**Kick-off memo: floor-cleaning robot for hotels**

Hotels are short of night staff, and the first job to slip is the floors: lobbies, corridors and breakfast rooms, part carpet, part hard. We need a commercial robot that sweeps, vacuums, scrubs and dries by itself and that housekeeping can look after. Volume is 2,000 a year.

**Getting around**
- Pass a 700 mm clear doorway. Turn about in a dead end 1.1 m wide. Stand no higher than 750 mm.
- Weigh at most 60 kg without water, so that two people can lift it.
- Travel at 0.8 m/s. Climb a 1 in 12 ramp, and hold there with the power off.
- Cross door sills up to 12 mm high.
- Never drive over a stair edge.
- Notice a touch on its front at less than 20 N.

**Cleaning**
- Scrub a strip at least 300 mm wide, leave it dry, and sweep right up to the wall.
- Wet-clean 150 m² on one fill of water. Hold 4 litres of dry dirt.
- Keep anything wet off carpet with a 10 mm pile.
- Guests are asleep behind the doors: 65 dB(A) at 1 m.

**Power**
- Run for 2 hours at a mean draw of 380 W, on a 25.6 V supply.
- Use the docks already installed. They give 29.2 V through two sprung fingers, 110 mm apart and 112 mm above the floor, each pressing with up to 40 N. The robot backs onto them.

**People**
- One red control within easy reach must stop every motor. Staff must still be able to push the robot away, even with a flat battery.
- Housekeeping empties, fills and clears hair without tools.

**Surroundings**
Indoors, with wet floors, detergent, grit, hair and carpet fluff.

**Our shop**
We build service robots. We have no welders, and final assembly is done by a small team with hand tools.

---

**What has to fit between the wheels**

I start with the scrubbing tool, because it sets the layout. A disc brush that cleans 350 mm is 350 mm long as well, and the plates that carry my drive wheels stand 328 mm apart. It doesn't go between them. A roller 350 mm wide needs only 64 mm of length, and it throws litter backward while it scrubs. I take the roller.

The drive wheels go 140 mm behind the roller, with one castor in front. Driving in the middle with a castor at each end would turn in a smaller circle, but the wheels would want the roller's place, and a fourth contact needs suspension. Three points always stand. The price is a longer swing: the side-brush tips lie √(190² + 296²) + 106 = 458 mm from the middle of the axle and the bumper's soft nose 464 mm, so it turns in 0.93 m. The brief allows 1.1 m.

Loaded, the robot weighs about 56.4 kg, or 553 N. A 1 in 12 ramp takes 46 N, and I allow 17 N for rolling on carpet and 6 N for the tyres' wipers: 69 N. Two hub motors of 7 N m on 172 mm wheels give 2 × 7 / 0.086 = 163 N, and at 110 rpm they run at 0.99 m/s. Their spring brakes, 8 N m each, hold 186 N with the supply off. Each axle has flats that key into a 6 mm steel plate.

The 12 mm sill defeats me. With half the weight on the castor and a friction of 0.5, a passive wheel climbs about a tenth of its radius from a standstill. That is 4 mm for a 75 mm wheel, perhaps 5 mm rolling. A 12 mm sill would need a wheel of about 227 mm, and my base plate lies only 100 mm above the floor. I keep the small castor and report the miss.

**Tools that follow the floor**

An actuator that sets the tool's height would starve the bristles in a dip and overload them on a bump. So each actuator pulls through a slot that leaves its pin 20 mm of travel. Drawn in, it holds the tool up; run out, its pin is free and the tool floats.

The brush deck swings on a pivot 122 mm ahead of the roller and presses with its own weight, about 26 N. It lands on two acetal skids once the bristles have given 2 mm. Bristle drag is roughly 26 × 0.5 × 0.032 = 0.42 N m. A 100 W motor of 0.32 N m, geared 12 to 36 teeth by a belt, gives about 0.9 N m at 1,000 rpm.

The squeegee trails behind the wheels. Its blades span about 500 and 515 mm against the roller's 350, so they catch water that runs sideways. Two springs of 8 to 9 N each and its own weight press it down. Lifting it against springs and weight takes about 50 N; the actuator has 200 N and a self-locking screw. Raised, the blade tips at the ends are lowest, 12.8 mm up, which clears a 10 mm pile.

Two side brushes reach 19 mm past the wheel guards, the widest hard parts. They turn at 100 rpm on gear motors of 0.35 N m. If 3 N rests on the tips, drag is about 0.16 N m.

**Keeping wet and dry apart**

One fan and one bin would be simpler, but dirty water would soak the dust filter. I use two bins, each with its own 180 W fan. Standpipes rise through each bin's floor and land on ports in the deck, so a bin lifts out by its bail with no hose to undo. A key under each bin fits only its own bay. In the waste bin a level switch stops the pump, and a float ball shuts the air path if water still rises.

The clean tank holds about 6.4 litres, and its level switch stops the pump with about 0.7 litres left. Two nozzles spray 0.3 l/min in all, so the usable 5.7 litres last 19 minutes. At 0.4 m/s and 0.346 m of bristles that is about 158 m².

**A frame without welds**

A welded tube frame is out. The base is a 4 mm steel plate with bent flanges, and a 3 mm deck stands on four folded posts. Two braces rise from the axle screws to the deck and hold it fore and aft. Tapped holes, clinch nuts and studs give the sheets their threads, so the fitters work mostly with drivers and spanners. At 2,000 a year these sheets are laser-cut and bent. Those of the frame are zinc-plated; those on the wet tools are stainless.

The skin is curved and full of wells, bosses and recesses, so it is moulded: ABS for shells, bands and skirts, PC-ABS for the head and lid. Walls are 2.5 to 3 mm, with draft along each pull. The bins are moulded in PP. The clean tank is a closed hollow, so it is rotationally moulded in HDPE. Bearing housings, spindles and the side brushes' hubs and sleeves are turned.

**Energy, wiring and stopping**

Two hours at 380 W is 760 Wh. Lead-acid at 35 Wh/kg would weigh 22 kg and bring the robot to about 65 kg, over the limit. A lithium iron phosphate pack of 25.6 V and 30 Ah stores 768 Wh in 7.2 kg.

The red button and the key switch feed the pump and a contactor, which supplies all other motors. Opening either one stops every motor while the computer stays awake. A separate switch lifts the wheel brakes for pushing. With a flat battery, a hex key does it through a hole in each wheel guard. A servo drive that shorts its motors when unpowered would make them drag then, so I take one that leaves them open, and the spring brakes do the stopping.

Wheel leads leave through the hollow axles, and the looms climb through grommets in both plates and notches in the deck. Three loops behind the bins lead to the lid. The suction hoses are polyurethane on a wire helix, because they must follow the moving tools. Motors, actuators, fans, pump, battery, computer, servo drive and sensors are bought; the control board is our own.

**Building and looking after it**

The deck, squeegee, head and lid are built on the bench. The base plate takes castor, wheels, posts and tools, then the battery. Next come the upper deck with its fans, the side panels, tank and electronics, and last the skin, bins and lid.

For cleaning, two thumb screws free the idler plate, and the roller slides out to the right through an arch in the skirt. The debris box slides out the same way. Two hand screws and a push-on hose cuff free the squeegee, and six more screws free its blades. The side brushes pull off downward.

**Check against the brief**

Four changes named below aren't in the model that follows yet, and they hold up its release: a second front pair of cliff sensors, lifts for the side brushes, a castor wheel that comes out by hand and the larger battery.

- Doorway 700 mm: met, 592 mm over the side brushes, 554 mm over hard parts.
- Turning in 1.1 m: met, 0.93 m.
- Height 750 mm: met, about 663 mm, and about 695 mm once the deck rises for the larger battery.
- Mass 60 kg: met on an estimate of 50 kg, or 52.4 kg with the larger battery.
- Speed 0.8 m/s and the ramp: met, 0.99 m/s and 163 N against 69 N; with the power off the brakes can hold 186 N against 46 N.
- Sill 12 mm: missed. It climbs 4 to 5 mm; higher ones need a ramp. Will the buyer accept ramps? If not, a larger castor needs a new layout.
- Stair edge: missed above 0.4 m/s, and to be tested below it. The front cliff sensors see about 85 mm ahead of the castor, and stopping from 0.4 m/s at 1 m/s² takes 80 mm. That leaves 5 mm, or 12 ms, for sensor and brakes to act; if they need longer, this limit must fall. After backing, the castor stands 60 mm farther forward until it swings round, so the robot must start well below 0.2 m/s. In reverse the rear pair sees about 160 mm past the axle, twice that stop. Faster travel relies on the depth camera having seen the floor. A second front pair must sit higher and look farther ahead: stopping from 0.8 m/s takes 320 mm, plus a delay that has to be measured. Where it sits and what it looks through have to be worked out. The present pair stays, to watch the castor's path in tight turns.
- Touch under 20 N: to be tested. The springs give about 12.5 N at the signal, and guide friction adds to that. Only 7.4 mm of travel remains, so above roughly 0.12 m/s a bare bumper would bottom before the robot stops. A sponge nose 15 mm thick, glued round the bar, gives way by perhaps 7.5 mm more, which is enough from 0.17 m/s. The controller must slow the robot to 0.15 m/s half a metre short of people. Measured hits have to confirm both. The bumper doesn't feel a push from the side.
- Scrubbed strip and wall: met, 346 mm of bristles, and side brushes that reach 19 mm beyond the guards. Dryness is to be tested.
- 150 m² per fill: to be tested. The water covers about 158 m² without overlap, so passes may overlap by 17 mm at most. The waste bin calls full at 3.7 litres, so it must be emptied once on the way. That stop has to be put to the buyer; without it the bin must hold 5.7 litres below its switch.
- Dry dirt 4 litres: to be tested. About 4.6 litres fit below the inlet's mouth, but 4 litres bury roughly half of the filter, and suction may suffer.
- Carpet pile 10 mm: met for the roller and the squeegee, 12.8 mm at the lowest blade tip. Whether they drip has to be tested; if so, they need a catch tray. The tyres stay down, so a rubber lip wipes each tread before it comes round to the floor; what damp remains in the grooves has to be tested. Missed for the side brushes: they stay down too and can carry some damp onto the carpet. They need lifts, and how these fit between bumper and base plate has to be worked out.
- Noise: to be tested. Each fan blows through a foam muffler.
- Two hours: missed once the pack has aged. At 380 W a new pack gives 2.02 h on paper, with no reserve. Both fans at full power take 360 W alone, so they must average about half, and an aged pack will fall short. It needs a 40 Ah pack: at 80% of its capacity that still lasts 2.16 h, for about 2.4 kg more. With a third more volume on the same footprint it stands 32 mm taller, so the deck must rise by as much, and the shells, looms and lifts have to be laid out anew.
- Dock: met. Two brass contacts sit 110 mm apart and 112 mm up, and ribs beside them butt on the base plate to take the push. The fingers press with 80 N in all; the brakes hold 186 N.
- Stopping: met by the button, which sits 0.64 m up and cuts both pump and contactor.
- Pushing: met. With a flat battery a hex key frees the brakes, and the unpowered servo drive leaves the motors open. Rolling and wipers take about 23 N on carpet; on the ramp staff must also hold 46 N. If the battery dies during a scrub, the tools stay down: deck and squeegee press with about 26 N each, and at a friction of 0.5 they drag with 26 N more.
- Care without tools: met for tank, bins, roller and squeegee. For the side brushes, to be tested. The hub is too tall to pass under the bumper, so the brush alone comes off by hand: a rubber ring holds it on a stub 10 mm long, and it has 14 mm of air below it. The disc is too thick and hard for spring tongues of its own. Hair would wind onto the 64 mm of bare hub above it, so a sleeve that stands still covers all but the last millimetre. A trial with hair and grit has to prove both ring and sleeve. Missed for the castor: hair winds onto its axle, and fingers don't fit the 3.5 mm beside the wheel. It needs a wheel that comes out by hand.
- Surroundings: to be tested. Battery, wheel motors and roller motor are sealed to IP65, but no rating is given for the side-brush motors and the actuators, which work close above wet floor. They need one before release.
- Our shop: no piece is welded. Clinch parts, bearings and inserts need a press or heat; who fits them before final assembly has to be settled.

design.py (build123d, millimetres) builds the pieces and their assembly, and ends with product, the parts list, where each made piece names the folder of its shop programs. Its other words: bodies: what moves as one, the first standing still; joins: how the copies of a body hold; joints: a tree, each at 0 in the pose drawn; stops: copies that meet at the end of a range; loops: pins that close a linkage; couples: gears, screws, belts and cables; followers: pushed along until they touch; rolls: how it runs on the floor; springs: their two ends; cables: drawn only; order: each copy with the way it comes from, and how far; show: about six seconds of the product at work; along: threaded on before the wire is fixed; carries: the load of its use; yearly: how many are made in a year; spec: the ratings, loads, sizes and flows of such a product; drives: what moves each axis. Part 1 of 5:

FILE: design.py
"""Commercial floor-cleaning robot for hotels: it sweeps, vacuums, scrubs and dries. The front faces -y; the origin lies on the floor under the roller."""

import math
from functools import cache

from build123d import *


X, Y, Z = Vector(1, 0, 0), Vector(0, 1, 0), Vector(0, 0, 1)
SIDES = (-1, 1)
FRONT, REAR = -1, 1
LOW = (Align.CENTER, Align.CENTER, Align.MIN)
CLEAR = {3: 3.4, 4: 4.5, 5: 5.5, 6: 6.6}  # clearance holes by thread; tapped holes are drawn at the thread's size
CLINCH = {4: 5.4, 5: 6.4}  # holes for clinch nuts; a clinch stud's hole has its thread's size

# ---- Skin. Rows: height, half width, length ahead of the origin, length behind it
WALL, THIN_WALL, SEAM_GAP, LEAN = 3, 2.5, 0.6, 1
BAND_LOW, BAND_TOP, BAND_REAR_LOW, RIM_DRAFT, RIM_RUN = 51.5, 141, 80, 0.9, 90
BAND_ROWS = [(-9, 246, 285, 302), (171, 237, 279, 296)]
SHELL_ROWS = [(121, 239, 281, 298), (571, 225, 263, 284)]
FULLNESS = {FRONT: 4, REAR: 5}  # of the plan: 2 is an ellipse
SEAM_FRONT, SEAM_Y, SEAM_RISE, SEAM_RUN = 439, -268, 112, 205
SKIRT_Y = (-115, 253)
SLOT_LOW, SLOT_HALF, SLOT_DEPTH, SLOT_OPENING = 107, 210, 5, 176
BAND_SCREW_X, BAND_SCREW_Z, VISOR_SEAT, VISOR_BACK = 105, 124, -274, -271.5
LIGHT_W, LIGHT_H, LIGHT_Z = 38, 5, 134
POCKET_X, POCKET_Z, POCKET_W, POCKET_H, POCKET_Y, POCKET_TURN = 152, 70.5, 88, 30, -254, 19
PANES = {"low": (-22, 42, 27), "corner": (22, 32, 24)}  # place along the pocket, width, height
PANE_T, LASER_EYE, LASER_EYE_D = 2, 7, 4  # each low window has an eye for its laser, toward the middle
GUARD_X, GUARD_Y, GUARD_Z, GUARD_L, GUARD_H, GUARD_TILT = 274.5, 142, 66, 122, 76, 4
SKIRT_SCREWS = [(231, -70), (200, 242)]  # x of the tab, y
ARCH_HALF, ARCH_TOP, RELEASE_HOLE = 58, 92, 12  # roller, debris box and drain tap are reached through the arch, the brake's release screw through the hole
SEAM_SCREW_Y, SEAM_SCREW_Z, RAIL_HALF, RAIL_TOP, RAIL_FOOT_X = 11, (185, 320, 455), 20, 490, 213
SERVICE_Z, SERVICE_Y, SERVICE_W, SERVICE_H, SERVICE_PITCH, RELEASE_Z = 340, 274, 130, 100, 60, 380
VENT_W, VENT_H, VENT_PITCH, VENT_Z, VENT_ROWS = 48, 5, 12, 226, 6
EXHAUST_X, MUFFLER_Y, MUFFLER_D, MUFFLER_L, MUFFLER_WALL, MUFFLER_SQUEEZE, EXHAUST_PORT = 66, 266, 78, 22, 7, 2, 28
CONTACT_X, CONTACT_Z, CONTACT_Y, CONTACT_W, CONTACT_H, CONTACT_PITCH = 55, 112, 301, 56, 24, 36
BUTT_Y, BAND_RIB_X, BAND_RIB_Z = 281, (92, 100), (86, 132)  # the rear band's ribs butt on the base plate, which takes the dock's push
WASHERS, LUG_T, LUG_L, LUG_D = {"ISO7089 M4": (9, 0.8), "ISO7089 M5": (10, 1), "DIN137 M4": (9, 0.5)}, 0.8, 18, 4.8  # outside and thickness; the ring terminals

# ---- Lid and head, in the lid's plane: x across, y up the slope, z out of the top
LID_SLOPE, LID_HALF_W, LID_HALF_L, LID_FULLNESS, LID_EDGE = 8, 175, 240, 3.4, 8.5
LID = Location((0, -7, 595.5), (LID_SLOPE, 0, 0))
LID_UP = Plane(LID).z_dir
HEAD_TOP, HEAD_SKIRT = -9, 6
SHOULDER = [(0, 0), (0.66, 0.16), (0.86, 0.42), (1, 1)]  # control points of the flare from seam to lid: inward, upward
HATCH_W, HATCH_Y = 266, (-165, 212)
HEAD_SCREWS = [(s * 150, v) for s in SIDES for v in (-70, 90)]
PANEL_W, PANEL_L, PANEL_Y, PANEL_T = 210, 132, -112, 1.5
BUTTONS = [(-32.5, -108), (32.5, -108)]
MODE_BUTTON, STOP_BUTTON, KEY_SWITCH = (80, -92), (-99, 142), (99, 160)
PLINTH_Y, PLINTH_W, PLINTH_L, TOWER, TOWER_TOP, PLINTH_PITCH = 83, 104, 88, 74, 622, 54
LIDAR_Y, LIDAR_W, LIDAR_BASE, LIDAR_WINDOW, LIDAR_PITCH, LIDAR_GUARD_H, HORN_W = 74, 52, 21, 15, 30, 41, 20
MAGNETS, MAGNET_D, MAGNET_H = [(s * 95, -195) for s in SIDES], 10, 6
GRIP_X, GRIP_Y, GRIP_L, GRIP_DEPTH, STOP_TRAVEL = 153, -135, 64, 14, 4  # finger recesses under the lid's sides
LID_TIES, PANEL_TIE, TIE_H = [(s * 46, 148) for s in SIDES], (205, 464), 24.5
LID_RIBS, LID_RIB_H = (-148, -66, -39, -12, 15, 42, 118, 178), 20
HINGE_X, HINGE_Y, HINGE_Z, HINGE_L, HINGE_T, HINGE_BARREL, HINGE_PITCH = 42, 248, -18.5, 50, 6, 13, 30
# A steel tongue takes each hinge's torque forward to two spines under the lid; ribs under the ledge take it in the head
TONGUE_T, TONGUE_W, TONGUE_Y, SPINE_SPREAD, LEDGE_RIB_Y, LEDGE_RIB_ENDS, LEDGE_RIB_H = 4, 20, 187, 15, 215, [(14, 275), (42, 275), (69, 274)], 16
RECESS_W, RECESS_H, RECESS_Z, RECESS_Y, EYE_Z, EYE_X, DEPTH_Z = 168, 70, 510, -230, 526, 57, 498
CAMERA_SCREWS, DEPTH_PITCH = [(s * 45, -205) for s in SIDES], 120

# ---- Frame
BASE_Z, BASE_T, BASE_HALF, BASE_Y, BASE_CORNER = 100, 4, 223, (-254, 251), 102
BASE_TOP = BASE_Z + BASE_T
DECK_Z, DECK_T, DECK_HALF, DECK_NOTCHES = 270, 3, 174, ((-114, 96), (124, 156))
DECK_TOP = DECK_Z + DECK_T
FRAME_Y = {FRONT: -232, REAR: 245}
POST_X, POST_W, POST_FOOT, POST_BOSS_Z = 150, 44, 17, {FRONT: 222, REAR: 200}
SHEET, BRACKET_T = 2, 3
PANEL_X, PANEL_BOSS_X, PANEL_BOSS_Z, PANEL_FOOT_Y = 135, 158, 428, ((-190, -135), (188, 206))
SENSOR_WAY, HUB_WAY, RISER_WAY, MOTOR_WAY = (150, -188), (124, 188), (105, 203), (-20, -77)  # cable holes
BASE_WAYS, DECK_WAYS = [(s * x, y) for s in SIDES for x, y in (SENSOR_WAY, HUB_WAY)] + [MOTOR_WAY], [(s * RISER_WAY[0], RISER_WAY[1]) for s in SIDES]
GROMMETS = {"Base grommet": (20, 14, BASE_T), "Deck grommet": (35, 28, DECK_T)}  # hole, bore, panel
FOOT_X, FOOT_PITCH, BRACKET_W, LIFT_PIN, DROP_PIN = 20, 16, 30, 22, 64  # the small angle brackets
BRACE_W, BRACE_TAB, BRACE_PITCH, BRACE_X = 84, 24, 60, 146  # the servo drive's leads pass between its two tabs

# ---- Lifts. Drawn in, an actuator holds its tool 20 mm up; run out, it leaves its pin free in a slot, and the tool floats on the floor
ACTUATOR_CLOSED, STROKE, FLOAT_PIN, FLOAT, FLOAT_SLOT, ROD_EYE, EYE_OFF = 124.5, 25, 34, 20, 6.3, 11, 7.3

# ---- The flanged bush of the four pivots, in an H7 seat
PIVOT_BORE = 8  # shaft diameter
PIVOT_OD = 10  # housing bore
PIVOT_L = 5.5  # length in all, flange included
PIVOT_FLANGE = 15  # flange diameter
PIVOT_T = 1  # flange thickness
PIVOT_CH = 0.8  # length of the lead-in outside

# ---- Running gear
WHEEL_D, WHEEL_W, TRACK, AXLE_Y, AXLE_D, AXLE_FLATS, AXLE_L = 172, 44, 390, 140, 14, 12, 25
AXLE_Z = WHEEL_D / 2
AXLE_PLATE_T, WHEEL_GAP = 6, 3
WIPER_W, WIPER_Y, WIPER_SCREW_Y, WIPER_PITCH = 36, (32, 45), 38.5, 24
WIPER_TIP = AXLE_Y - math.sqrt((WHEEL_D / 2) ** 2 - (BASE_TOP - AXLE_Z) ** 2) - 0.05  # as the tyre bends it; the flat lip is cut 2 longer, so that it presses on the tread
AXLE_PLATE_X = (TRACK - WHEEL_W) / 2 - WHEEL_GAP - AXLE_PLATE_T
AXLE_SCREWS = [(AXLE_Y + s * 30, z) for s in SIDES for z in (124, 142)]
CASTOR_Y, CASTOR_D, CASTOR_TRAIL, CASTOR_HOLES = -188, 75, 30, (51.5, 61.5)  # it climbs square edges of 5 mm; a higher sill needs a ramp

# ---- Bumper. Half of its outline from the middle of the front to the tail of an ear, and half of its inner edge
BUMPER_LINE = [(0, -290), (70, -289), (135, -283), (185, -266), (222, -235), (243, -202), (260, -168), (265, -135), (257, -102), (236, -78)]
BUMPER_EDGE = [(229, -84), (229, -116), (214, -135), (214, -190), (204, -226), (170, -240), (137, -240), (137, -160), (69, -160), (69, -250), (36, -272)]
BUMPER_LOW, BUMPER_STEP, BUMPER_BEAD, BUMPER_TOP, BUMPER_TRAVEL, EAR_Y, EAR_LOW = 18, 26, 37, 50, 9, -192, 31
NOSE_T, NOSE_Z, NOSE_END = 15, (20, 46), -200
TOWER_X, TOWER_Y, TOWER_W, TOWER_L, TOWER_GAP = 90, -212, 36, 92, 0.3  # long, so that a low push doesn't jam them
GUIDE_PITCH, GUIDE_D, GUIDE_L, GUIDE_PLAY, WASHER_T = 60, 6, 10, 0.6, 1.6  # the play lets one end yield alone
SPRING_X, SPRING_D, SPRING_WIRE, SPRING_FITTED, SPRING_FREE = 90, 12, 1, 24, 30  # level with the bar, so that a push doesn't cock it
# At rest the bumper holds both switches pressed. They let go at 10.3 +-0.8 from their holes, 1.6 into the travel; a broken lead reads as a hit
SWITCH_X, SWITCH_Y, SWITCH_PITCH, SWITCH_T, SWITCH_PRESSED, LEVER_SWING = 122, -181, 9.5, 6.4, 8.7, 12
TOWER_BACK, SPRING_Z, RIB_T = TOWER_Y + TOWER_L / 2, BASE_Z - DROP_PIN, 2.4
LEVER_HINGE = Location((-8.6, 7.6, SWITCH_T / 2), (0, 0, 3.4))

# ---- Brushes
BRUSH_X, BRUSH_Y, BRUSH_R, BRUSH_TOP, TUFTS = 190, -156, 106, 26, 5
STUB_D, STUB_FLATS, STUB_L, STUB_ROUND, STUB_GROOVE, STUB_GROOVE_D = 14, 11, 10, -4, (-2.9, -1), 12.4  # a side brush snaps on this stub; it comes off 10 down, over 14 of air
RING_BORE, RING_CORD, RING_MOUTH, RING_SEAT = 12.3, 1.5, 14.6, 15.1  # the rubber ring, as it is stretched on the stub; the brush's mouth squeezes it, and it springs out into a seat
HAIR_BORE, HAIR_D, HAIR_FLANGE, HAIR_GAP = 17.6, 20, 37, 1
HUB_D, HUB_FLANGE, HUB_RIM, HUB_L, HUB_SET, HUB_BORE, HUB_DEPTH = 16, 34, 6, 70, 63, 6, 16
GEARBOX_HOLES = [(13.4, 0.75), (-13.4, 0.75), (0, -22.5)]  # M3 threads of a 37 mm gearbox, from its shaft
ROLLER_D, ROLLER_L = 64, 350
ROLLER_Z = ROLLER_D / 2
ARM_X, WEB_Z, WEB_Y = 190, 70, (-46, 32)
PIVOT_Z, DECK_PIVOT_Y, DECK_LIFT, DECK_DROP = 56, -122, 9.5, 4.5  # degrees: 20 mm off the floor, and 9 mm down into a dip; its weight presses the roller on
HOOD_R, HOOD_LOW, HOOD_ROOF, HOOD_SPIGOT, SPIGOT_D, SPIGOT_H = 35, 8, 42, 96, 32, 26
HOOD_FRONT, HOOD_DRAFT, HOOD_LIP = -42, 1.5, 24  # what passes under the bumper passes under the lip
HOOD_SCREWS, HOOD_HOLE = [(s * 112, y) for s in SIDES for y in (-30, 26)], 3.8
NOZZLES, NOZZLE_Z, NOZZLE_L = [(s * 88, -35) for s in SIDES], 77.5, 14  # inside the hood, each 110 degree fan wets 180 mm of floor between flap and roller
FLAP_T, FLAP_H, SEAL_LOW, FLAP_FINGERS, FLAP_SLIT = 1.5, 31, 3, 13, (3, 19)  # flap and ramp close the hood to the floor; litter pushes the flap's fingers aside
SKID_T, SKID_HALF, SKID_SCREWS = 5, [(12, 2), (32, 13), (32, 22)], [(s * 25, 15.5) for s in SIDES]  # the deck lands on two skids once the bristles have given 2 mm
ROLLER_WAY, THUMB_SCREWS = 66, [(-45, 50), (40, 56)]  # the roller slides out through the right arm
BOX_W, BOX_Y, BOX_LOW, BOX_SILL, BOX_WALL, BOX_PLAY, BOX_GRIP, BOX_MAGNET = 300, (40, 72), 11, 28, 2, 0.3, 228, (161, 49)
BOX_DRAINS, BOX_TRAVEL = [(40 * k, sum(BOX_Y) / 2) for k in range(-3, 4)], 400
TROUGH_T, TROUGH_REAR, TROUGH_SCREWS = 1.2, 87, [(90 * k - 135, 81) for k in range(4)]
TROUGH_Y, TROUGH_TOP = (BOX_Y[0] - BOX_PLAY, BOX_Y[1] + BOX_PLAY), BOX_SILL + BOX_PLAY
BEARING_BORE, BEARING_D, BEARING_W, HOUSING_SEAT_D = 10, 26, 8, 25.99  # bearing 6000-2RS, in an M7 seat
HOUSING_D, HOUSING_FLANGE, HOUSING_L, HOUSING_LIP, HOUSING_PCD, HOUSING_RIM, HOUSING_BORE = 32, 49, 20.5, 1.5, 41, 4.5, 21
HOUSING_X, BEARING_Z = ARM_X + BRACKET_T + HOUSING_RIM - HOUSING_L, HOUSING_L - HOUSING_LIP - 2 * BEARING_W
SPINDLE_NOSE, SPINDLE_NOSE_D, SPINDLE_COLLAR_D, CROSS_PIN, CROSS_PIN_D = 16, 11.8, 14, 10, 4
SPINDLE_COLLAR, SLINGER_D, SLINGER_GAP = {"drive": 4.5, "idler": 4.5 + BRACKET_T}, 24.6, 0.6  # the collar's rim shuts the housing against spray and hair
SPINDLE_TAIL = {"drive": 41, "idler": 20}
SPINDLE_SEAT_D, SPINDLE_TAIL_D, CLIP_GROOVE, CLIP_W, CLIP_Z = 10.01, 9.97, 8, 1.1, 2 * BEARING_W + 0.05
BELT_PITCH, BELT_W, PULLEY_TEETH, PULLEY_X, BELT_CENTRES, MOTOR_Z, MOTOR_PITCH = 3, 9, (12, 36), -200, 75.6, 46, 27  # HTD 225-3M
MOTOR_Y = -math.sqrt(BELT_CENTRES**2 - (MOTOR_Z - ROLLER_Z) ** 2)
PULLEY_D = [teeth * BELT_PITCH / math.pi - 0.76 for teeth in PULLEY_TEETH]  # HTD 3M, over the teeth
PULLEY_BORE, PULLEY_HUB, PULLEY_SET = (6, BEARING_BORE), (15, 24), 16.5
DECK_LUG_Y, COVER_R, COVER_H, COVER_WALL, COVER_SCREWS = -15, 28.6, 31.5, 2, (-0.5, 12)  # the belt's cover; middle and pitch of its screws

# ---- Squeegee, as it lies on the floor
SQUEEGEE_R, SQUEEGEE_Y, SQUEEGEE_SPAN, STRIP_SPAN, SQUEEGEE_PIVOT_Y = 1000, 262, 29.4, 28.4, 145
SQUEEGEE_LIFT, SQUEEGEE_DROP, CARRIER_WALL, BRIDGE_PITCH = 10, 2.7, 2.8, 8  # degrees: 20 mm off the floor, and 5 mm down into a dip
PRESS_D, PRESS_WIRE, PRESS_FREE, PEG_D, PEG_H = 18, 1.2, 80, 14, 8  # two springs press it on with 9 N each
PLUG_ANGLE, PLUG_T = 14.3, 8
CARRIER_W, CARRIER_LOW, CARRIER_TOP, BLADE_T, BLADE_H, STRIP_H, BLADE_BOLT_Z = 26, 14, 38, 3, 36, 18, 25
BLADE_BOLTS = [-13.5, -8.1, -2.7, 2.7, 8.1, 13.5]  # degrees along the arc
NOTCHES, NOTCH_W, NOTCH_H = 9, 6, 8
SQUEEGEE_ARM_X, SQUEEGEE_SPIGOT_X, SQUEEGEE_LUG = 110, 22, (-38, 258)
PEG_SCREWS, ARM_PLATE_Y, ARM_BEND_L, WING_X = [(s * 94, 258) for s in SIDES], (214, 276), 22, 138
CARRIER_SCREWS, CARRIER_INSERT = [(s * 126, 254) for s in SIDES], (5, 6, 8)  # two hand screws in open slots hold the carrier; thread, outside and length of their inserts

# ---- Tanks and what serves them
TANK_W, TANK_L, TANK_H, TANK_Y, TANK_WALL, TANK_FOOT_X, TANK_FOOT_D, NECK_D, NECK_Y, NECK_H = 262, 152, 186, -152, 3.5, 85, 40, 76, 19, 30
TANK_STRAP_Y, TANK_FOOT_H, FILLER_D, DRAIN_D = -195, 7, 60, 12
TANK_FOOT_HOLE, TANK_FOOT_SLOT = TANK_FOOT_D + 2, 3  # the left foot locates the tank in a hole; a slot for the right one takes up its shrinkage
TAP_AT, TAP_THREAD, TAP_BARB, TAP_BALL_Z = (212, -35), 10, 22, -12  # the tank's left foot feeds the pump, its right one the drain tap
BIN_X, BIN_Y, BIN_W, BIN_L, BIN_H, BIN_DRAFT, INLET_OFFSET, PIPE_D, PIPE_BORE, PIPE_H, GASKET_T = 66, 60, 124, 246, 256, 1.2, 85, 38, 26.5, 226, 3
PIPE_DRAFT, BAIL_D, BAIL_R, BAIL_BENDS, BAIL_Z, EAR_OUT, EAR_H = 0.8, 4, 52, (8, 12), BIN_H - 10, 6.5, 20
FLUTES, FLUTE_W, FLUTE_DEPTH, FLUTE_H = (-56, 0, 56), 28, 11, BIN_H - 12  # they stiffen the long walls against the suction
# The dust bin carries its key in the first place, the water bin in the second. In the wrong bay a bin stands on its key, clear of the fan's port
BIN_KEYS, KEY_D, KEY_L = [(s * 25, 100) for s in SIDES], 10, 12
BAIL_HALF, BAIL_TIP = BIN_L / 2 + EAR_OUT + 0.3 + BAIL_BENDS[0], BIN_L / 2 + 1
# The level switch stops the pump with 170 mm of dirty water in the bin, before the air stream can draw the floating ball onto its seat.
# At 207 the water alone lifts the ball there, 19 under the mouths of both standpipes
FULL_AT, EMPTY_AT, BALL_D, BALL_Y, BALL_Z, BALL_SEAT = (-28, DECK_TOP + GASKET_T + 170), (-113, DECK_TOP + 23), 36, 52, -45, 25
FULL_SPACER = 3  # it brings the switch within 2.5 mm of the bin, beside a stiff corner
BALL_RISE = -BALL_Z - math.sqrt(BALL_D**2 - BALL_SEAT**2) / 2
PIPE_GRIP, COVER_STEP, SEAL_T, SEAL_FREE = 0.2, 2 * THIN_WALL + 1, 2.6, 3.5  # the suction draws each cover onto its sponge seal with 140 N
BIN_Z, PIPES, GASKET_HOLE, GASKET_R = DECK_TOP + GASKET_T, [(0, 0), (0, -INLET_OFFSET)], PIPE_D - 1.5, 10  # closed-cell EPDM sponge: its holes seal on the bin's collars, and let them go by hand
FAN_D, FAN_H, FAN_PITCH, SPIGOT_PITCH, FAN_OUTLET = 100, 84, 82, 62, Rot(0, 0, 25) * Pos(0, 68, -34)
ORING_BORE, ORING_CORD, ORING_GROOVE, OUTLET_D, OUTLET_FLANGE = 42, 2, 1.5, 8.6, 2
CUFFS = {"Dust cuff": (SPIGOT_D - 1, 32), "Water cuff": (SPIGOT_D - 1, 25), "Squeegee cuff": (CARRIER_W - 2, 25), "Fan cuff": (EXHAUST_PORT, 32)}  # spigot, hose
CUFF_STRETCH = 0.06
BATTERY_W, BATTERY_L, BATTERY_H, BATTERY_Y, SHELF_H, SHELF_LIP = 244, 180, 96, -148, 39, 7  # with its strap loose, it lifts over the lip and slides out to the front
STRAP_X, STRAP_Y, STRAP_W, LEG_W, PAD_T, PAD_FREE = 141, -122, 70, 100, 2.1, 3
PUMP_AT, PUMP_PITCH, VALVE_AT, CONTACTOR_AT, DIODE_AT, LUG_PITCH = (-70, 110), (56, 40), (-40, 170), (90, 95), (70, 190), 54
FUSES_AT, FUSES_PITCH, FUSES_H = (180, -22), 92, 32
LOW_LIDAR_Y, LASER_AT, SENSOR_EARS = -230, (132, -240), 32
CORNER_AT, SENSOR_Z, SENSOR_HOLES = (173, -227), 74, [(s * 6.5, -17) for s in SIDES]  # the corner sensors look level through their windows, for low obstacles
# The cliff sensors look down at both tyres' tracks: 85 ahead of the castor, which is enough to stop from 0.4 m/s, and behind the squeegee.
# The robot goes faster only over floor that the depth camera has seen. Place, and degrees turned outward
CLIFF_AT, CLIFF_LEAN = {FRONT: (196, -200, 0), REAR: (180, 259, 30)}, 30
COMPUTER_Y, COMPUTER_PITCH, DRIVE_Y, DRIVE_PITCH, BOARD_Y, BOX_Z = 40, (158, 80), 129, (138, 70), -45, 362
COMPUTER_W, DRIVE_W, SOCKET_PITCH = 104, 96, 22
BOARD_W, BOARD_H, BOARD_T, BOARD_MARGIN, BOARD_HOLE_D, STANDOFF, STANDOFF_D = 150, 96, 1.6, 5, 3.2, 8, 4.2
BOARD_PLUGS = {"right sensors": (-54, -39), "left sensors": (-35, -39), "contactor": (66, -14), "supply": (66, 18), "levels": (-66, -10),
               **{name: (12 * k - 20, -39) for k, name in enumerate(("light", "right brush", "left brush", "deck lift", "squeegee lift", "pump", "valve"))},
               **{name: (24 * k - 50, 39) for k, name in enumerate(("head", "buttons", "stop", "computer", "servo drive"))}}


# ---------------------------------------------------------------- features that many pieces share
def at(point, way=Z, x=None):
    return Location(Plane(point, x_dir=x, z_dir=way))


def on_lid(x, y, z=0):
    return (LID * Pos(x, y, z)).position


def grid(x_pitch, y_pitch, x=0, y=0):
    return [(x + i * x_pitch / 2, y + k * y_pitch / 2) for i in SIDES for k in SIDES]


def pair(centre, pitch, along=X):
    return [Vector(centre) + along * (s * pitch / 2) for s in SIDES]


def level(points, z):
    return [Vector(*tuple(p)[:2], z) for p in points]


def tan(degrees):
    return math.tan(math.radians(degrees))


def drill(points, d, way=Z, depth=6):
    """Holes that reach depth to both sides of each point."""
    with Locations(*[at(p, way) for p in points]):
        Hole(d / 2, depth)


def post(tip, way, d, length, draft=1):
    """A moulded boss or core pin: d across at its tip, growing along way."""
    return Solid.make_cone(d / 2, d / 2 + length * tan(draft), length, Plane(tip, z_dir=way))


def tub(place, w, l, r, h, draft=1, edge=0):
    """A rounded block that rises from place, narrows by draft and has its far edge rounded."""
    with BuildPart() as block:
        with BuildSketch():
            RectangleRounded(w, l, r)
        extrude(amount=h, taper=draft)
        if edge:
            fillet(block.faces().sort_by(Axis.Z)[-1].edges(), edge)
    return block.part.moved(place)


def slab(x, y, z):
    """The box between two values of each coordinate."""
    return Solid.make_box(abs(x[1] - x[0]), abs(y[1] - y[0]), abs(z[1] - z[0]), Plane((min(x), min(y), min(z))))


def rib(a, b, way, t, h):
    """A rib from a to b that is t thick at its root and rises along way."""
    a, b = Vector(a), Vector(b)
    return tub(at((a + b) / 2, way, b - a), (b - a).length, t, 0.4, h, 0.6)


def flange(a, b, out, up, t, reach, angle=90, corner=3):
    """Bends a flange off the sheet's edge a-b (on the hollow face), which leads along out and turns toward up. The inside radius is t; reach is the straight leg."""
    a, b, out, up = Vector(a), Vector(b), Vector(out).normalized(), Vector(up).normalized()
    middle, width, hinge = (a + b) / 2, (b - a).length, out.cross(up)
    turn = Axis(middle + up * t, hinge)
    end = Face.make_rect(width, t, Plane(middle - up * t / 2, x_dir=hinge, z_dir=out))
    with BuildPart() as leg:
        with BuildSketch(Plane(middle, x_dir=out, z_dir=-up)) as flat:
            Rectangle(reach, width, align=(Align.MIN, Align.CENTER))
            if corner:
                fillet(flat.vertices().group_by(Axis.X)[-1], corner)
        extrude(amount=t)
    add([Solid.revolve(end, angle, turn), leg.part.rotate(turn, angle)])


def turned(outline):
    """A solid of revolution about z through (diameter, z)."""
    with BuildPart() as solid:
        with BuildSketch(Plane.XZ):
            Polygon(*[(d / 2, z) for d, z in outline], align=None)
        revolve(axis=Axis.Z)
    return solid.part


# ---------------------------------------------------------------- the skin's surfaces
def squircle(a, b, n, turn):
    c, s = math.cos(turn), math.sin(turn)
    r = (abs(c) ** n + abs(s) ** n) ** (-1 / n)
    return Vector(a * r * c, b * r * s, 0)


def plan_point(rows, z, turn):
    """A point of the body's plan; its sides lean in from the mould's parting."""
    end = REAR if math.sin(turn) > 0 else FRONT
    _, a, ahead, behind = (p + (q - p) * (z - rows[0][0]) / (rows[1][0] - rows[0][0]) for p, q in zip(*rows))
    p = squircle(a, behind if end == REAR else ahead, FULLNESS[end], turn)
    return Vector(p.X * (1 - tan(LEAN) * abs(p.Y) / a), p.Y, z)


def inward(curve, turn, inset):
    return curve(turn) + Z.cross(curve(turn + 0.001) - curve(turn - 0.001)).normalized() * inset


def ring(points):
    return Wire([Edge.make_spline(points, periodic=True, parameters=list(range(len(points) + 1)))])


AROUND = [(k + 10) * math.pi / 20 for k in range(40)]


@cache
def band_body(inset=0.0):
    return Solid.make_loft([ring([inward(lambda t: plan_point(BAND_ROWS, z, t), turn, inset) for turn in AROUND]) for z, *_ in BAND_ROWS], ruled=True)


@cache
def shell_body(end, inset=0.0):
    """The front or rear half of the tub; an inset one runs past the parting."""
    sections = []
    for z, *_ in SHELL_ROWS:
        points = [inward(lambda t: plan_point(SHELL_ROWS, z, t), end * (0.002 + (math.pi - 0.004) * k / 20), inset) for k in range(21)]
        for k in (0, -1):
            points[k] = Vector(points[k].X, end * (SEAM_GAP / 2 - inset), z)
        sections.append(Wire([Edge.make_spline(points, parameters=list(range(21))), Edge.make_line(points[-1], points[0])]))
    return Solid.make_loft(sections, ruled=True)


def seam_z(y):
    return SEAM_FRONT + SEAM_RISE * (1 - math.exp((SEAM_Y - y) / SEAM_RUN))


@cache
def under_seam(lift=0.0, floor=0.0):
    """All between floor and the seam that parts the shells from the head."""
    line = [Vector(-400, y, seam_z(y) + lift) for y in range(-400, 401, 80)]
    corners = [line[-1], Vector(-400, 400, floor), Vector(-400, -400, floor), line[0]]
    return Solid.extrude(Face(Wire([Edge.make_spline(line), *(Edge.make_line(p, q) for p, q in zip(corners, corners[1:]))])), X * 800)


def lid_point(turn):
    return squircle(LID_HALF_W, LID_HALF_L, LID_FULLNESS, turn)


def head_point(turn, s):
    """The head's outside: s runs from 0 above the seam to 1 under the lid."""
    low = plan_point(SHELL_ROWS, SEAM_FRONT, turn)
    low = plan_point(SHELL_ROWS, seam_z(low.Y) + HEAD_SKIRT, turn)
    top = on_lid(*tuple(inward(lid_point, turn, -0.5))[:2], HEAD_TOP)
    weights = [(1 - s) ** 3, 3 * s * (1 - s) ** 2, 3 * s * s * (1 - s), s**3]
    across, up = (sum(w * p[i] for w, p in zip(weights, SHOULDER)) for i in (0, 1))
    return Vector(low.X + (top.X - low.X) * across, low.Y + (top.Y - low.Y) * across, low.Z + (top.Z - low.Z) * up)


@cache
def head_body(inset=0.0):
    """The flared shoulder, with a drafted skirt that runs on below the seam."""
    def sunk(turn, s):
        normal = (head_point(turn, s + 0.001) - head_point(turn, s - 0.001)).cross(head_point(turn + 0.001, s) - head_point(turn - 0.001, s)).normalized()
        if s == 0:
            return inward(lambda t: head_point(t, 0), turn, inset) - Z * inset / 2
        return on_lid(*tuple(inward(lid_point, turn, 1.2 * inset - 0.5))[:2], HEAD_TOP - inset) if s == 1 else head_point(turn, s) + normal * inset

    def foot(turn):
        p = Plane(LID).to_local_coords(sunk(turn, 0))
        spread = 1 + (p.Z + 200 + inset) * tan(1.5) / LID_HALF_L
        return on_lid(p.X * spread, p.Y * spread, -200 - inset)

    rings = [ring([sunk(turn, k / 6) for turn in AROUND]) for k in range(7)]
    base = ring([foot(turn) for turn in AROUND])
    return Solid(Shell([Face(base), *Shell.make_loft([base, rings[0]], ruled=True).faces(), *Shell.make_loft(rings).faces(), Face(rings[-1])])).fix()


# ---------------------------------------------------------------- shells and bands
def shell_bosses(end):
    return [Vector(s * x, FRAME_Y[end], z) for s in SIDES for x, z in ((POST_X, POST_BOSS_Z[end]), (PANEL_BOSS_X, PANEL_BOSS_Z))]


def screw_well(foot, way, inset=0.0):
    """A hollow boss that stands on the frame at foot and opens to the outside along way."""
    return post(Vector(foot) + way * inset, way, 17 - 2 * inset, 60)


def service_pocket(inset):
    return tub(at((0, SERVICE_Y + 30, (SERVICE_Z + RELEASE_Z) / 2), -Y, X), SERVICE_W + 2 * inset, SERVICE_H + 2 * inset, 14 + inset, 30 + inset, 5)


def rear_shell_body(inset=0.0):
    wells = [screw_well(p, Y, WALL - inset) for p in shell_bosses(REAR)]
    return shell_body(REAR, inset).cut(service_pocket(inset), *wells)


RAIL_LEAN = math.degrees(math.atan((SHELL_ROWS[0][1] - SHELL_ROWS[1][1]) / (SHELL_ROWS[1][0] - SHELL_ROWS[0][0])))
RAIL_OUT, RAIL_UP = Vector(1, 0, tan(RAIL_LEAN)).normalized(), Vector(-tan(RAIL_LEAN), 0, 1).normalized()
SEAM_GRIP = WALL + 0.25


def on_rail(y, z, out=0.0):
    """On the outer face of the right seam rail, which the insides of both shells touch."""
    return Vector(plan_point(SHELL_ROWS, z, 0).X - WALL - RAIL_HALF * tan(LEAN) - 0.02, y, z) + RAIL_OUT * out


def seam_screws(ends=SIDES):
    return [Rot(0, 0, 90 - 90 * s) * at(on_rail(s * end * SEAM_SCREW_Y, z, SEAM_GRIP), RAIL_OUT) for s in SIDES for end in ends for z in SEAM_SCREW_Z]


def with_seam_holes(moulding, end):
    with BuildPart() as shell:
        add(moulding)
        with Locations(*seam_screws([end])):
            Hole(CLEAR[4] / 2, 2 * WALL)
    return shell.part


def front_moulding():
    with BuildPart() as shell:
        add(shell_body(FRONT))
        add(shell_body(FRONT, WALL), mode=Mode.SUBTRACT)
        add(under_seam(0, BAND_TOP + SEAM_GAP), mode=Mode.INTERSECT)
        for p in shell_bosses(FRONT):  # pegs that find the frame
            add([post(p, -Y, 8.4, 50, 0.6) & shell_body(FRONT, WALL / 3), post(p + Y * 5, -Y, 6, 6)])
            add(post(p - Y * 30, Y, 2.75, 36, 0.55) & shell_body(FRONT, WALL), mode=Mode.SUBTRACT)
    return shell.part


def make_front_shell():
    return with_seam_holes(front_moulding(), FRONT)


def rear_moulding():
    mouth, rows = MUFFLER_Y + MUFFLER_L - MUFFLER_SQUEEZE, [(k - (VENT_ROWS - 1) / 2) * VENT_PITCH for k in range(VENT_ROWS)]
    with BuildPart() as shell:
        add(rear_shell_body())
        add(rear_shell_body(WALL), mode=Mode.SUBTRACT)
        add(under_seam(0, BAND_TOP + SEAM_GAP), mode=Mode.INTERSECT)
        drill(shell_bosses(REAR), CLEAR[5], Y)
        drill([*pair((0, SERVICE_Y, SERVICE_Z), SERVICE_PITCH), (0, SERVICE_Y, RELEASE_Z)], 22.3, Y)
        for p in pair((0, mouth, VENT_Z), 2 * EXHAUST_X):  # a ring round each grille presses into its muffler's rim
            add(post(p, Y, MUFFLER_D - MUFFLER_WALL + 2, 12).cut(post(p + Y * 12, -Y, MUFFLER_D - MUFFLER_WALL - 2.2, 13)) & shell_body(REAR, WALL / 3))
        for x in (-EXHAUST_X, 0, EXHAUST_X):  # the fans blow out through the two round grilles
            for dz in rows:
                width = round(2 * math.sqrt((MUFFLER_D / 2 - MUFFLER_WALL) ** 2 - dz**2) - 5) if x else VENT_W
                add(tub(at((x, 280, VENT_Z + dz), Y, X), width, VENT_H + 1, 2.4, 25), mode=Mode.SUBTRACT)
    return shell.part


def make_rear_shell():
    return with_seam_holes(rear_moulding(), REAR)


def slot_prism(grow=0.0):
    """The outline of the dark sensor band, drawn in from the front."""
    return tub(at((0, -290, SLOT_LOW + 29), Y, X), 2 * (SLOT_HALF + grow) + 2, 60 + 2 * grow, 8 + grow, 120, 0.6)


def pocket_place(side):
    """The floor of a corner pocket; z points out of the robot."""
    turn = math.radians(POCKET_TURN)
    return at((side * POCKET_X, POCKET_Y, POCKET_Z), (side * math.sin(turn), -math.cos(turn), 0), (math.cos(turn), side * math.sin(turn), 0))


def pocket_prism(side, w, h, along=0.0, sink=0.0, reach=40):
    """A drafted opening that runs straight forward from a rectangle on the pocket's floor."""
    with BuildPart() as prism:
        for grow, shift in ((0, sink), (reach * tan(1.5), sink - reach)):
            with BuildSketch(Plane(Pos(0, shift, 0) * pocket_place(side) * Pos(side * along, 0, 0))):
                RectangleRounded(w + 2 * grow, h + 2 * grow, 3 + grow)
        loft(ruled=True)
    return prism.part


def front_band_body(inset=0.0):
    groove = slot_prism(0.6 * inset) - band_body(SLOT_DEPTH + 0.8 * inset)
    return band_body(inset).cut(groove).cut(*[pocket_prism(s, POCKET_W + 2 * inset, POCKET_H + 2 * inset, sink=inset) for s in SIDES])


def band_screws(y):
    return [Vector(s * BAND_SCREW_X, y, BAND_SCREW_Z) for s in SIDES]


def band_wells():
    return [post(p, -Y, 13, 6) for p in band_screws(VISOR_BACK)]


def band_rims():
    """The front band seen from the side."""
    end = SKIRT_Y[0] - SEAM_GAP
    with BuildPart() as rims:
        with BuildSketch(Plane.YZ):  # along the sides its rims have draft
            Polygon((-300, BAND_LOW), (end - RIM_RUN, BAND_LOW), (end, BAND_LOW + RIM_DRAFT), (end, BAND_TOP - RIM_DRAFT), (end - RIM_RUN, BAND_TOP), (-300, BAND_TOP), align=None)
        extrude(amount=300, both=True)
    return rims.part


def make_front_band():
    tab = BASE_Y[0] - 2 * BASE_T
    with BuildPart() as band:
        add(front_band_body())
        add(front_band_body(WALL), mode=Mode.SUBTRACT)
        add(band_rims(), mode=Mode.INTERSECT)
        add([post(p, -Y, 10, tab - VISOR_BACK) for p in band_screws(tab)])
        add(band_wells(), mode=Mode.SUBTRACT)
        add([post(p, Y, CLEAR[4], 15) for p in band_screws(VISOR_BACK - 1)], mode=Mode.SUBTRACT)
        add(tub(at((0, -285, SLOT_LOW + 28), Y, X), SLOT_OPENING, 40, 4, 25), mode=Mode.SUBTRACT)  # the flat lidar looks through here
        for side in SIDES:
            add([pocket_prism(side, w - 8, h - 8, along, 5, 8) for along, w, h in PANES.values()], mode=Mode.SUBTRACT)
    return band.part


def light_prism(grow=0.0):
    return tub(at((0, -279, LIGHT_Z), Y, X), LIGHT_W + 2 * grow, LIGHT_H + 2 * grow, 2 + grow, 10, 0.6)


def visor_wells():
    return [post(p, -Y, 8.4, 6) for p in band_screws(VISOR_SEAT)]


def make_visor():
    with BuildPart() as visor:
        add(band_body(SLOT_DEPTH - THIN_WALL - 0.2))
        add(band_body(SLOT_DEPTH - 0.2), mode=Mode.SUBTRACT)
        add(slot_prism(-SEAM_GAP) & slab((-300, 300), (-300, 0), (0, BAND_TOP)), mode=Mode.INTERSECT)
        add([post(p, -Y, 12, VISOR_BACK - VISOR_SEAT) for p in band_screws(VISOR_BACK)])
        add(visor_wells(), mode=Mode.SUBTRACT)
        drill(band_screws(VISOR_SEAT), CLEAR[4], Y)
        add(light_prism(0.1), mode=Mode.SUBTRACT)
    return visor.part


def pane(kind):
    with BuildPart() as window:
        with BuildSketch():
            RectangleRounded(*PANES[kind][1:], 3)
        extrude(amount=PANE_T)
    return window.part


def make_low_window():
    with BuildPart() as window:
        add(pane("low"))
        drill([(-LASER_EYE, 0)], LASER_EYE_D)
    return window.part


def make_corner_window():
    return pane("corner")


def guard_body(inset=0.0):
    """The wheel guard that bulges from the right skirt; its face leans back at the top."""
    block = tub(at((225, GUARD_Y, GUARD_Z), X, Y), GUARD_L - 2 * inset, GUARD_H - 2 * inset, 10 - inset, 70, 2)
    with BuildPart() as guard:
        add(block)
        split(bisect_by=Plane((GUARD_X - inset, GUARD_Y, GUARD_Z), z_dir=(1, 0, tan(GUARD_TILT))), keep=Keep.BOTTOM)
        fillet(guard.faces().sort_by(Axis.X)[-1].edges(), 4 - inset)
    return guard.part


def skirt_wells():
    return [Vector(x, y, BAND_SCREW_Z) for x, y in SKIRT_SCREWS]


def skirt_body(inset=0.0):
    return band_body(inset).fuse(guard_body(inset)).cut(*[screw_well(p, X, WALL - inset) for p in skirt_wells()])


def make_right_skirt():
    arch, guard_low = GUARD_Y + GUARD_L / 2 + 4, GUARD_Z - GUARD_H / 2 - 2
    with BuildPart() as outline:
        with BuildSketch(Plane.YZ.offset(150)):
            Polygon((SKIRT_Y[0], BAND_TOP), (SKIRT_Y[0], BAND_LOW), (-ARCH_HALF - 12, BAND_LOW), (-ARCH_HALF, ARCH_TOP), (ARCH_HALF, ARCH_TOP), (GUARD_Y - GUARD_L / 2 - 4, BAND_LOW),
                    (GUARD_Y - GUARD_L / 2 - 2, guard_low), (arch, guard_low), (arch, BAND_REAR_LOW), (SKIRT_Y[1], BAND_REAR_LOW), (SKIRT_Y[1], BAND_TOP), align=None)
        extrude(amount=150, dir=X)
    with BuildPart() as skirt:
        add(skirt_body())
        add(skirt_body(WALL), mode=Mode.SUBTRACT)
        add(outline.part, mode=Mode.INTERSECT)
        drill(skirt_wells(), CLEAR[5], X)
        drill([(GUARD_X - WALL, AXLE_Y, AXLE_Z)], RELEASE_HOLE, X)
    return skirt.part


def make_left_skirt():
    with BuildPart() as skirt:
        add(mirror(make_right_skirt(), Plane.YZ, mode=Mode.PRIVATE))
    return skirt.part


def rear_band_wells():
    return [Vector(s * POST_X, FRAME_Y[REAR], BAND_SCREW_Z) for s in SIDES]


def contact_screws(y, ends=SIDES):
    """End 1 of each contact is the outer one, which is its terminal."""
    return [Vector(s * (CONTACT_X + e * CONTACT_PITCH / 2), y, CONTACT_Z) for s in SIDES for e in ends]


def rear_band_body(inset=0.0):
    pads = [tub(at((s * CONTACT_X, CONTACT_Y - 14, CONTACT_Z), Y, X), CONTACT_W + 10 - 2 * inset, CONTACT_H + 10 - 2 * inset, 7 - inset, 14 - inset, 3) for s in SIDES]
    return band_body(inset).fuse(*pads).cut(*[screw_well(p, Y, WALL - inset) for p in rear_band_wells()])


def make_rear_band():
    with BuildPart() as band:
        add(rear_band_body())
        add(rear_band_body(WALL), mode=Mode.SUBTRACT)
        ends = [slab((s * 180, s * 300), (200, SKIRT_Y[1] + SEAM_GAP), (0, 200)) for s in SIDES]
        add(slab((-300, 300), (FRAME_Y[REAR] - 5, 320), (BAND_REAR_LOW, BAND_TOP)).cut(*ends), mode=Mode.INTERSECT)
        ribs = [((-165, CONTACT_Y, z), (165, CONTACT_Y, z), 2.2) for z in BAND_RIB_Z] + [(*((s * x, CONTACT_Y, z) for z in BAND_RIB_Z), 2.1) for s in SIDES for x in BAND_RIB_X]
        for a, b, t in ribs:
            add((rib(a, b, -Y, t, CONTACT_Y - BUTT_Y) & band_body(WALL / 3)).cut(*[screw_well(p, Y, WALL / 2) for p in rear_band_wells()]))
        drill(rear_band_wells(), CLEAR[5], Y)
        drill(contact_screws(CONTACT_Y), CLEAR[4], Y)
    return band.part


def make_charge_contact():
    with BuildPart() as contact:
        with BuildSketch():
            RectangleRounded(CONTACT_W, CONTACT_H, 4)
        extrude(amount=BRACKET_T)
        drill(pair((0, 0), CONTACT_PITCH), 4)
    return contact.part


# ---------------------------------------------------------------- head
def recess_prism(grow=0.0, reach=0.0):
    """The camera recess, drawn in from the front; its sill rises toward the back."""
    with BuildPart() as prism:
        for y, spread, sill in ((RECESS_Y - 50, 1.5, -7), (RECESS_Y + reach, -0.03 * reach, 9 + 0.32 * reach)):
            with BuildSketch(Plane((0, y, RECESS_Z + (sill + spread) / 2), x_dir=X, z_dir=-Y)):
                RectangleRounded(RECESS_W + 2 * (spread + grow), RECESS_H - sill + spread + 2 * grow, 7 + grow)
        loft(ruled=True)
    return prism.part


def hinge_holes(leaf):
    return [(s * HINGE_X + e * HINGE_PITCH / 2, HINGE_Y + leaf * HINGE_PITCH / 2) for s in SIDES for e in SIDES]


def ledge_body(inset=0.0):
    """The head in the lid's plane, with the ledge that carries the hinges and two finger recesses."""
    width = 2 * HINGE_X + HINGE_L + 8
    ledge = tub(Pos(0, HINGE_Y - 10, HINGE_Z - 90), width + 16 - 2 * inset, 82 - 2 * inset, 14 - inset, 90 - inset, 1.5, 4 - inset)
    notch = tub(Pos(0, HINGE_Y, 4) * Rot(180, 0, 0), width + 2 * inset, 100 + 2 * inset, 5 + inset, 4 - HINGE_Z + inset, 2)
    grips = [tub(Pos(s * (GRIP_X + 25), GRIP_Y, HEAD_TOP + 4) * Rot(180, 0, 0), 50 + 2 * inset, GRIP_L + 2 * inset, 12 + inset, GRIP_DEPTH + 4 + inset, 3, 4 + inset) for s in SIDES]
    return head_body(inset).moved(LID.inverse()).fuse(ledge).cut(notch).cut(*grips)


def hatch():
    depth = HEAD_TOP - HINGE_Z + WALL + 2
    spread = 2 * depth * tan(1)
    return tub(Pos(0, sum(HATCH_Y) / 2, HEAD_TOP + 1 - depth), HATCH_W + spread, HATCH_Y[1] - HATCH_Y[0] + spread, 30, depth)


def make_head():
    with BuildPart() as head:
        add(ledge_body())
        add(ledge_body(WALL), mode=Mode.SUBTRACT)
        with Locations(LID.inverse()):
            add([under_seam(SEAM_GAP), recess_prism(0.3, THIN_WALL)], mode=Mode.SUBTRACT)
        # under the lid
        add(hatch(), mode=Mode.SUBTRACT)
        drill(level(HEAD_SCREWS + CAMERA_SCREWS, HEAD_TOP), CLEAR[4], Z, 4)
        add([post(p, Z, 10, 9) for p in level(hinge_holes(1), HINGE_Z - 11)] + [post(p, Z, 14, 6) for p in level(MAGNETS, HEAD_TOP - 8)])
        add([rib((s * x, LEDGE_RIB_Y, HINGE_Z - 2), (s * x, y, HINGE_Z - 2), -Z, 2, LEDGE_RIB_H) for s in SIDES for x, y in LEDGE_RIB_ENDS])
        add(rib(*pair((0, LEDGE_RIB_Y, HEAD_TOP - 2), 2 * LID_HALF_W), -Z, 2.2, HEAD_TOP - HINGE_Z + LEDGE_RIB_H) & ledge_body(WALL / 2))
        drill(level(hinge_holes(1), HINGE_Z), 5, Z, 9)
        drill(level(hinge_holes(-1), HINGE_Z), 10, Z, 4)
        drill(level(MAGNETS, HEAD_TOP), MAGNET_D + 0.1, Z, MAGNET_H)
    return head.part


def eyes(y):
    return [Vector(x, y, EYE_Z) for x in (-EYE_X, 0, EYE_X)]


def make_bezel():
    with BuildPart() as bezel:
        add(recess_prism(0, THIN_WALL))
        add(recess_prism(-2), mode=Mode.SUBTRACT)
        add(head_body(), mode=Mode.INTERSECT)
        drill(eyes(RECESS_Y), 18.3, Y)
        add(tub(at((0, RECESS_Y - 1, DEPTH_Z), Y, X), 101, 19, 6, 5), mode=Mode.SUBTRACT)
    return bezel.part


def make_camera_bracket():
    front, under = RECESS_Y + THIN_WALL, Plane(LID).offset(HEAD_TOP - WALL - 2 * SHEET)
    back = front + SHEET
    top = under.origin.Z + (back + SHEET - under.origin.Y) * tan(LID_SLOPE)
    with BuildPart() as bracket:
        with BuildSketch(Plane((0, back, 0), x_dir=X, z_dir=-Y)) as face:
            with Locations((0, top)):
                Rectangle(RECESS_W - 12, top - DEPTH_Z + 18, align=(Align.CENTER, Align.MAX))
            fillet(face.vertices().group_by(Axis.Y)[0], 5)
            with Locations((0, DEPTH_Z)):
                RectangleRounded(101, 19, 6, mode=Mode.SUBTRACT)
        extrude(amount=SHEET)
        flange((-60, back, top), (60, back, top), Z, Y, SHEET, 24, 90 - LID_SLOPE)
        drill(eyes(front), 18.3, Y, 3)
        drill(pair((0, front, DEPTH_Z), DEPTH_PITCH), 3, Y, 3)
        drill([on_lid(*p, HEAD_TOP - WALL) for p in CAMERA_SCREWS], CLINCH[4], LID_UP, 3)
    return bracket.part


# ---------------------------------------------------------------- lid
def lid_body(inset=0.0):
    low = -LID_EDGE - inset
    with BuildPart() as lid:
        add(Solid.make_loft([ring([inward(lid_point, turn, inset + lean) + Z * z for turn in AROUND]) for z, lean in ((low, 0), (-inset, (-inset - low) * tan(5)))], ruled=True))
        fillet(lid.faces().sort_by(Axis.Z)[-1].edges(), 4 - inset)
        add(tub(Pos(0, PANEL_Y, 1) * Rot(180, 0, 0), PANEL_W + 1 + 2 * inset, PANEL_L + 1 + 2 * inset, 18.5 + inset, 1 + PANEL_T + inset), mode=Mode.SUBTRACT)
    return lid.part


def tongue_screws():
    return [(s * HINGE_X, TONGUE_Y) for s in SIDES]


def lid_spines():
    """From the hinge bosses forward, spreading toward the grips; they step down ahead of the hinges and again in the hatch."""
    leaf, end, deep = HINGE_Y - HINGE_L / 2 - 1, LID_RIBS[1], -LID_RIB_H - 2
    with BuildPart() as spines:
        add([rib((x, y, -2), (x + math.copysign(SPINE_SPREAD, x), end, -2), -Z, 1.8, LID_RIB_H) for x, y in hinge_holes(-1)])
        with BuildSketch(Plane.YZ):
            Polygon((HINGE_Y, 0.3 - LID_EDGE), (leaf, 0.3 - LID_EDGE), (leaf - 1, HINGE_Z + 4), (HATCH_Y[1] - 16, deep - 1), (HINGE_Y, deep - 1), align=None)
        extrude(amount=LID_HALF_W, both=True, mode=Mode.SUBTRACT)
    return spines.part

def make_lid():
    with BuildPart() as lid:
        add(lid_body())
        add(lid_body(THIN_WALL), mode=Mode.SUBTRACT)
        drill(BUTTONS, 30.3)
        drill([MODE_BUTTON, STOP_BUTTON], 22.3)
        drill([KEY_SWITCH], 18.3)
        # underside
        drill(grid(PLINTH_PITCH, PLINTH_PITCH, 0, PLINTH_Y), CLEAR[3])
        drill([(0, PLINTH_Y)], 16)
        add(rib((-135, -185, -2), (135, -185, -2), -Z, 1.5, 5.5))
        add([rib((s * 140, -170, -2), (s * 140, 186, -2), -Z, 1.5, LID_EDGE - 2) for s in SIDES])  # these bear on the head
        for y in LID_RIBS:  # and these carry a leaning hand, or a blow on the stop button, across the hatch to them
            half = 129 if y > HATCH_Y[0] + 30 else 125
            add([rib((-143, y, -2), (143, y, -2), -Z, 1.4, 6), rib((-half, y, -2), (half, y, -2), -Z, 1.7, LID_RIB_H)])
        add(lid_spines())
        add([rib(*pair((x + math.copysign(2.3, x), y, -2), HINGE_PITCH), -Z, 1.8, LID_EDGE - 2.3) for x, y in tongue_screws()])
        add([post((*p, -LID_EDGE), Z, 9.5, LID_EDGE - 2) for p in hinge_holes(-1) + tongue_screws()])
        drill(level(hinge_holes(-1) + tongue_screws(), -LID_EDGE), 5, Z, 6.6)
        add([post((*p, -LID_EDGE), Z, 13.5, LID_EDGE - 2) for p in MAGNETS])
        drill(level(MAGNETS, -LID_EDGE), MAGNET_D + 0.1, Z, MAGNET_H)
    return lid.part


def make_hinge_tongue():
    """About the middle of the leaf's two screws."""
    reach = HINGE_Y - HINGE_PITCH / 2 - TONGUE_Y
    shoulder = (HINGE_PITCH - HINGE_L) / 2
    half = [(HINGE_L / 2 - 2, 7), (HINGE_L / 2 - 2, shoulder), (TONGUE_W / 2, shoulder), (TONGUE_W / 2, -reach - 7)]
    with BuildPart() as tongue:
        with BuildSketch() as outline:
            Polygon(*[(-x, y) for x, y in half], *half[::-1], align=None)
            fillet(outline.vertices(), 2)
        extrude(amount=TONGUE_T)
        drill([*pair((0, 0), HINGE_PITCH), (0, -reach)], CLEAR[4])
    return tongue.part


def make_control_panel():
    with BuildPart() as panel:
        with BuildSketch():
            with Locations((0, PANEL_Y)):
                RectangleRounded(PANEL_W, PANEL_L, 18)
        extrude(amount=PANEL_T)
        drill(BUTTONS, 30.3)
        drill([MODE_BUTTON], 22.3)
    return panel.part


def tower_body(inset=0.0):
    """The plinth's tower in the lid's plane; its top is level."""
    with BuildPart() as tower:
        add(tub(Pos(0, PLINTH_Y, -inset), TOWER - 2 * inset, TOWER - 2 * inset, 12 - inset, 35, 4))
        split(bisect_by=Plane(LID.inverse() * Pos(0, 0, TOWER_TOP - inset)), keep=Keep.BOTTOM)
        fillet(tower.faces().sort_by(Axis.Z)[-1].edges(), 3.2 - inset)
    return tower.part


def lidar_screws():
    return [Vector(*p, TOWER_TOP - THIN_WALL) for p in grid(LIDAR_PITCH, LIDAR_PITCH, 0, LIDAR_Y)]


def make_plinth():
    corners = grid(PLINTH_PITCH, PLINTH_PITCH, 0, PLINTH_Y)
    with BuildPart() as plinth:
        add(tub(Pos(0, PLINTH_Y, 0), PLINTH_W, PLINTH_L, 16, WALL, 5, 1.5))
        add(tower_body())
        add(tower_body(THIN_WALL), mode=Mode.SUBTRACT)
        add([post((*p, 0), Z, 6, 25) & tower_body(1) for p in corners])
        add([post((*p, 24), -Z, 1.85, 25, 0.55) & tower_body(THIN_WALL) for p in corners], mode=Mode.SUBTRACT)
        drill([Plane(LID).to_local_coords(p + Z * THIN_WALL / 2) for p in lidar_screws()], 3.8, Z, 3)
        drill([Plane(LID).to_local_coords(Vector(0, LIDAR_Y, TOWER_TOP))], 16)
    return plinth.part


def make_lidar_guard():
    t, half, root = SHEET, LIDAR_W / 2, LIDAR_PITCH / 2 + 7
    rise = LIDAR_GUARD_H - 4 * t
    with BuildPart() as guard:
        add(slab((-half, half), (-root, root), (0, t)))
        for s in SIDES:
            flange((s * half, -root, t), (s * half, root, t), X * s, Z, t, rise, corner=0)
        with BuildSketch(Plane.YZ):  # the horns narrow beside the lidar's window
            for s in SIDES:
                Polygon((s * root, 12), (s * HORN_W / 2, LIDAR_BASE + t), (s * HORN_W / 2, LIDAR_GUARD_H), (s * root, LIDAR_GUARD_H), align=None)
        extrude(amount=LIDAR_W, dir=X, both=True, mode=Mode.SUBTRACT)
        for s in SIDES:
            flange((s * (half + 2 * t), -HORN_W / 2, 2 * t + rise), (s * (half + 2 * t), HORN_W / 2, 2 * t + rise), Z, X * s, t, 5.2)
        drill(grid(LIDAR_PITCH, LIDAR_PITCH), CLEAR[3])
        drill([(0, 0)], 16)
    return guard.part


# ---------------------------------------------------------------- bumper
@cache
def bumper_outline(inset):
    line = Edge.make_spline([(-x, y, 0) for x, y in BUMPER_LINE[:0:-1]] + [(x, y, 0) for x, y in BUMPER_LINE])
    points = [line.position_at(k / 36) + Z.cross(line.tangent_at(k / 36)) * inset for k in range(37)]
    corners = [points[-1], points[-1] + line.tangent_at(1) * (30 + inset), points[0] - line.tangent_at(0) * (30 + inset), points[0]]
    return Wire([Edge.make_spline(points, parameters=list(range(37))), *(Edge.make_line(p, q) for p, q in zip(corners, corners[1:]))])


def bumper_body(inset=0.0):
    """The bar, with two steps along it and two towers that slide under the base plate."""
    levels = [(BUMPER_LOW - inset, 0), (BUMPER_STEP - inset / 2, 0.5), (BUMPER_STEP + 3 - inset / 2, 2.5),
              (BUMPER_BEAD - inset / 2, 2.8), (BUMPER_BEAD + 1.5 - inset / 2, 3.8), (BUMPER_TOP - 4 - inset / 2, 4.1), (BUMPER_TOP - inset, 7.1 - inset / 2)]
    bar = Solid.make_loft([bumper_outline(inset + back - 2.5).moved(Pos(0, 0, z)) for z, back in levels], ruled=True)
    low = BUMPER_TOP - 10
    return bar.fuse(*[tub(Pos(s * TOWER_X, TOWER_Y, low), TOWER_W + 2 - 2 * inset, TOWER_L + 2 - 2 * inset, 6 - inset, BASE_Z - TOWER_GAP - inset - low) for s in SIDES])


def make_bumper_nose():
    """A soft strip, glued round the front of the bar."""
    low, high = NOSE_Z
    with BuildPart() as nose:
        add(Solid.extrude(Face(bumper_outline(-2.5 - NOSE_T).moved(Pos(0, 0, low))), Z * (high - low)))
        add(bumper_body(), mode=Mode.SUBTRACT)
        add(slab((-300, 300), (-400, NOSE_END), (0, BUMPER_TOP)), mode=Mode.INTERSECT)
    return nose.part


def under_ears():
    """The side brushes reach out through here."""
    return tub(Pos(0, EAR_Y + 100, BUMPER_LOW - 1), 620, 200, 12, EAR_LOW - BUMPER_LOW + 1, 8, 4)


def bumper_guides():
    return [(s * TOWER_X, TOWER_Y + e * GUIDE_PITCH / 2 + BUMPER_TRAVEL / 2) for s in SIDES for e in SIDES]


def guide_slots(d, low, high, draft):
    """A slot round each guide, d across at z = high."""
    with BuildPart() as slots:
        with BuildSketch(Plane.XY.offset(high)):
            with Locations(*[(x, y - BUMPER_TRAVEL / 2) for x, y in bumper_guides()]):
                SlotCenterToCenter(BUMPER_TRAVEL - 2 * GUIDE_PLAY, d, rotation=90)
        extrude(amount=low - high, taper=draft)
    return slots.part


def guide_holes():
    return guide_slots(GUIDE_D + 2 * GUIDE_PLAY, BASE_Z - GUIDE_L, BASE_Z, -1)
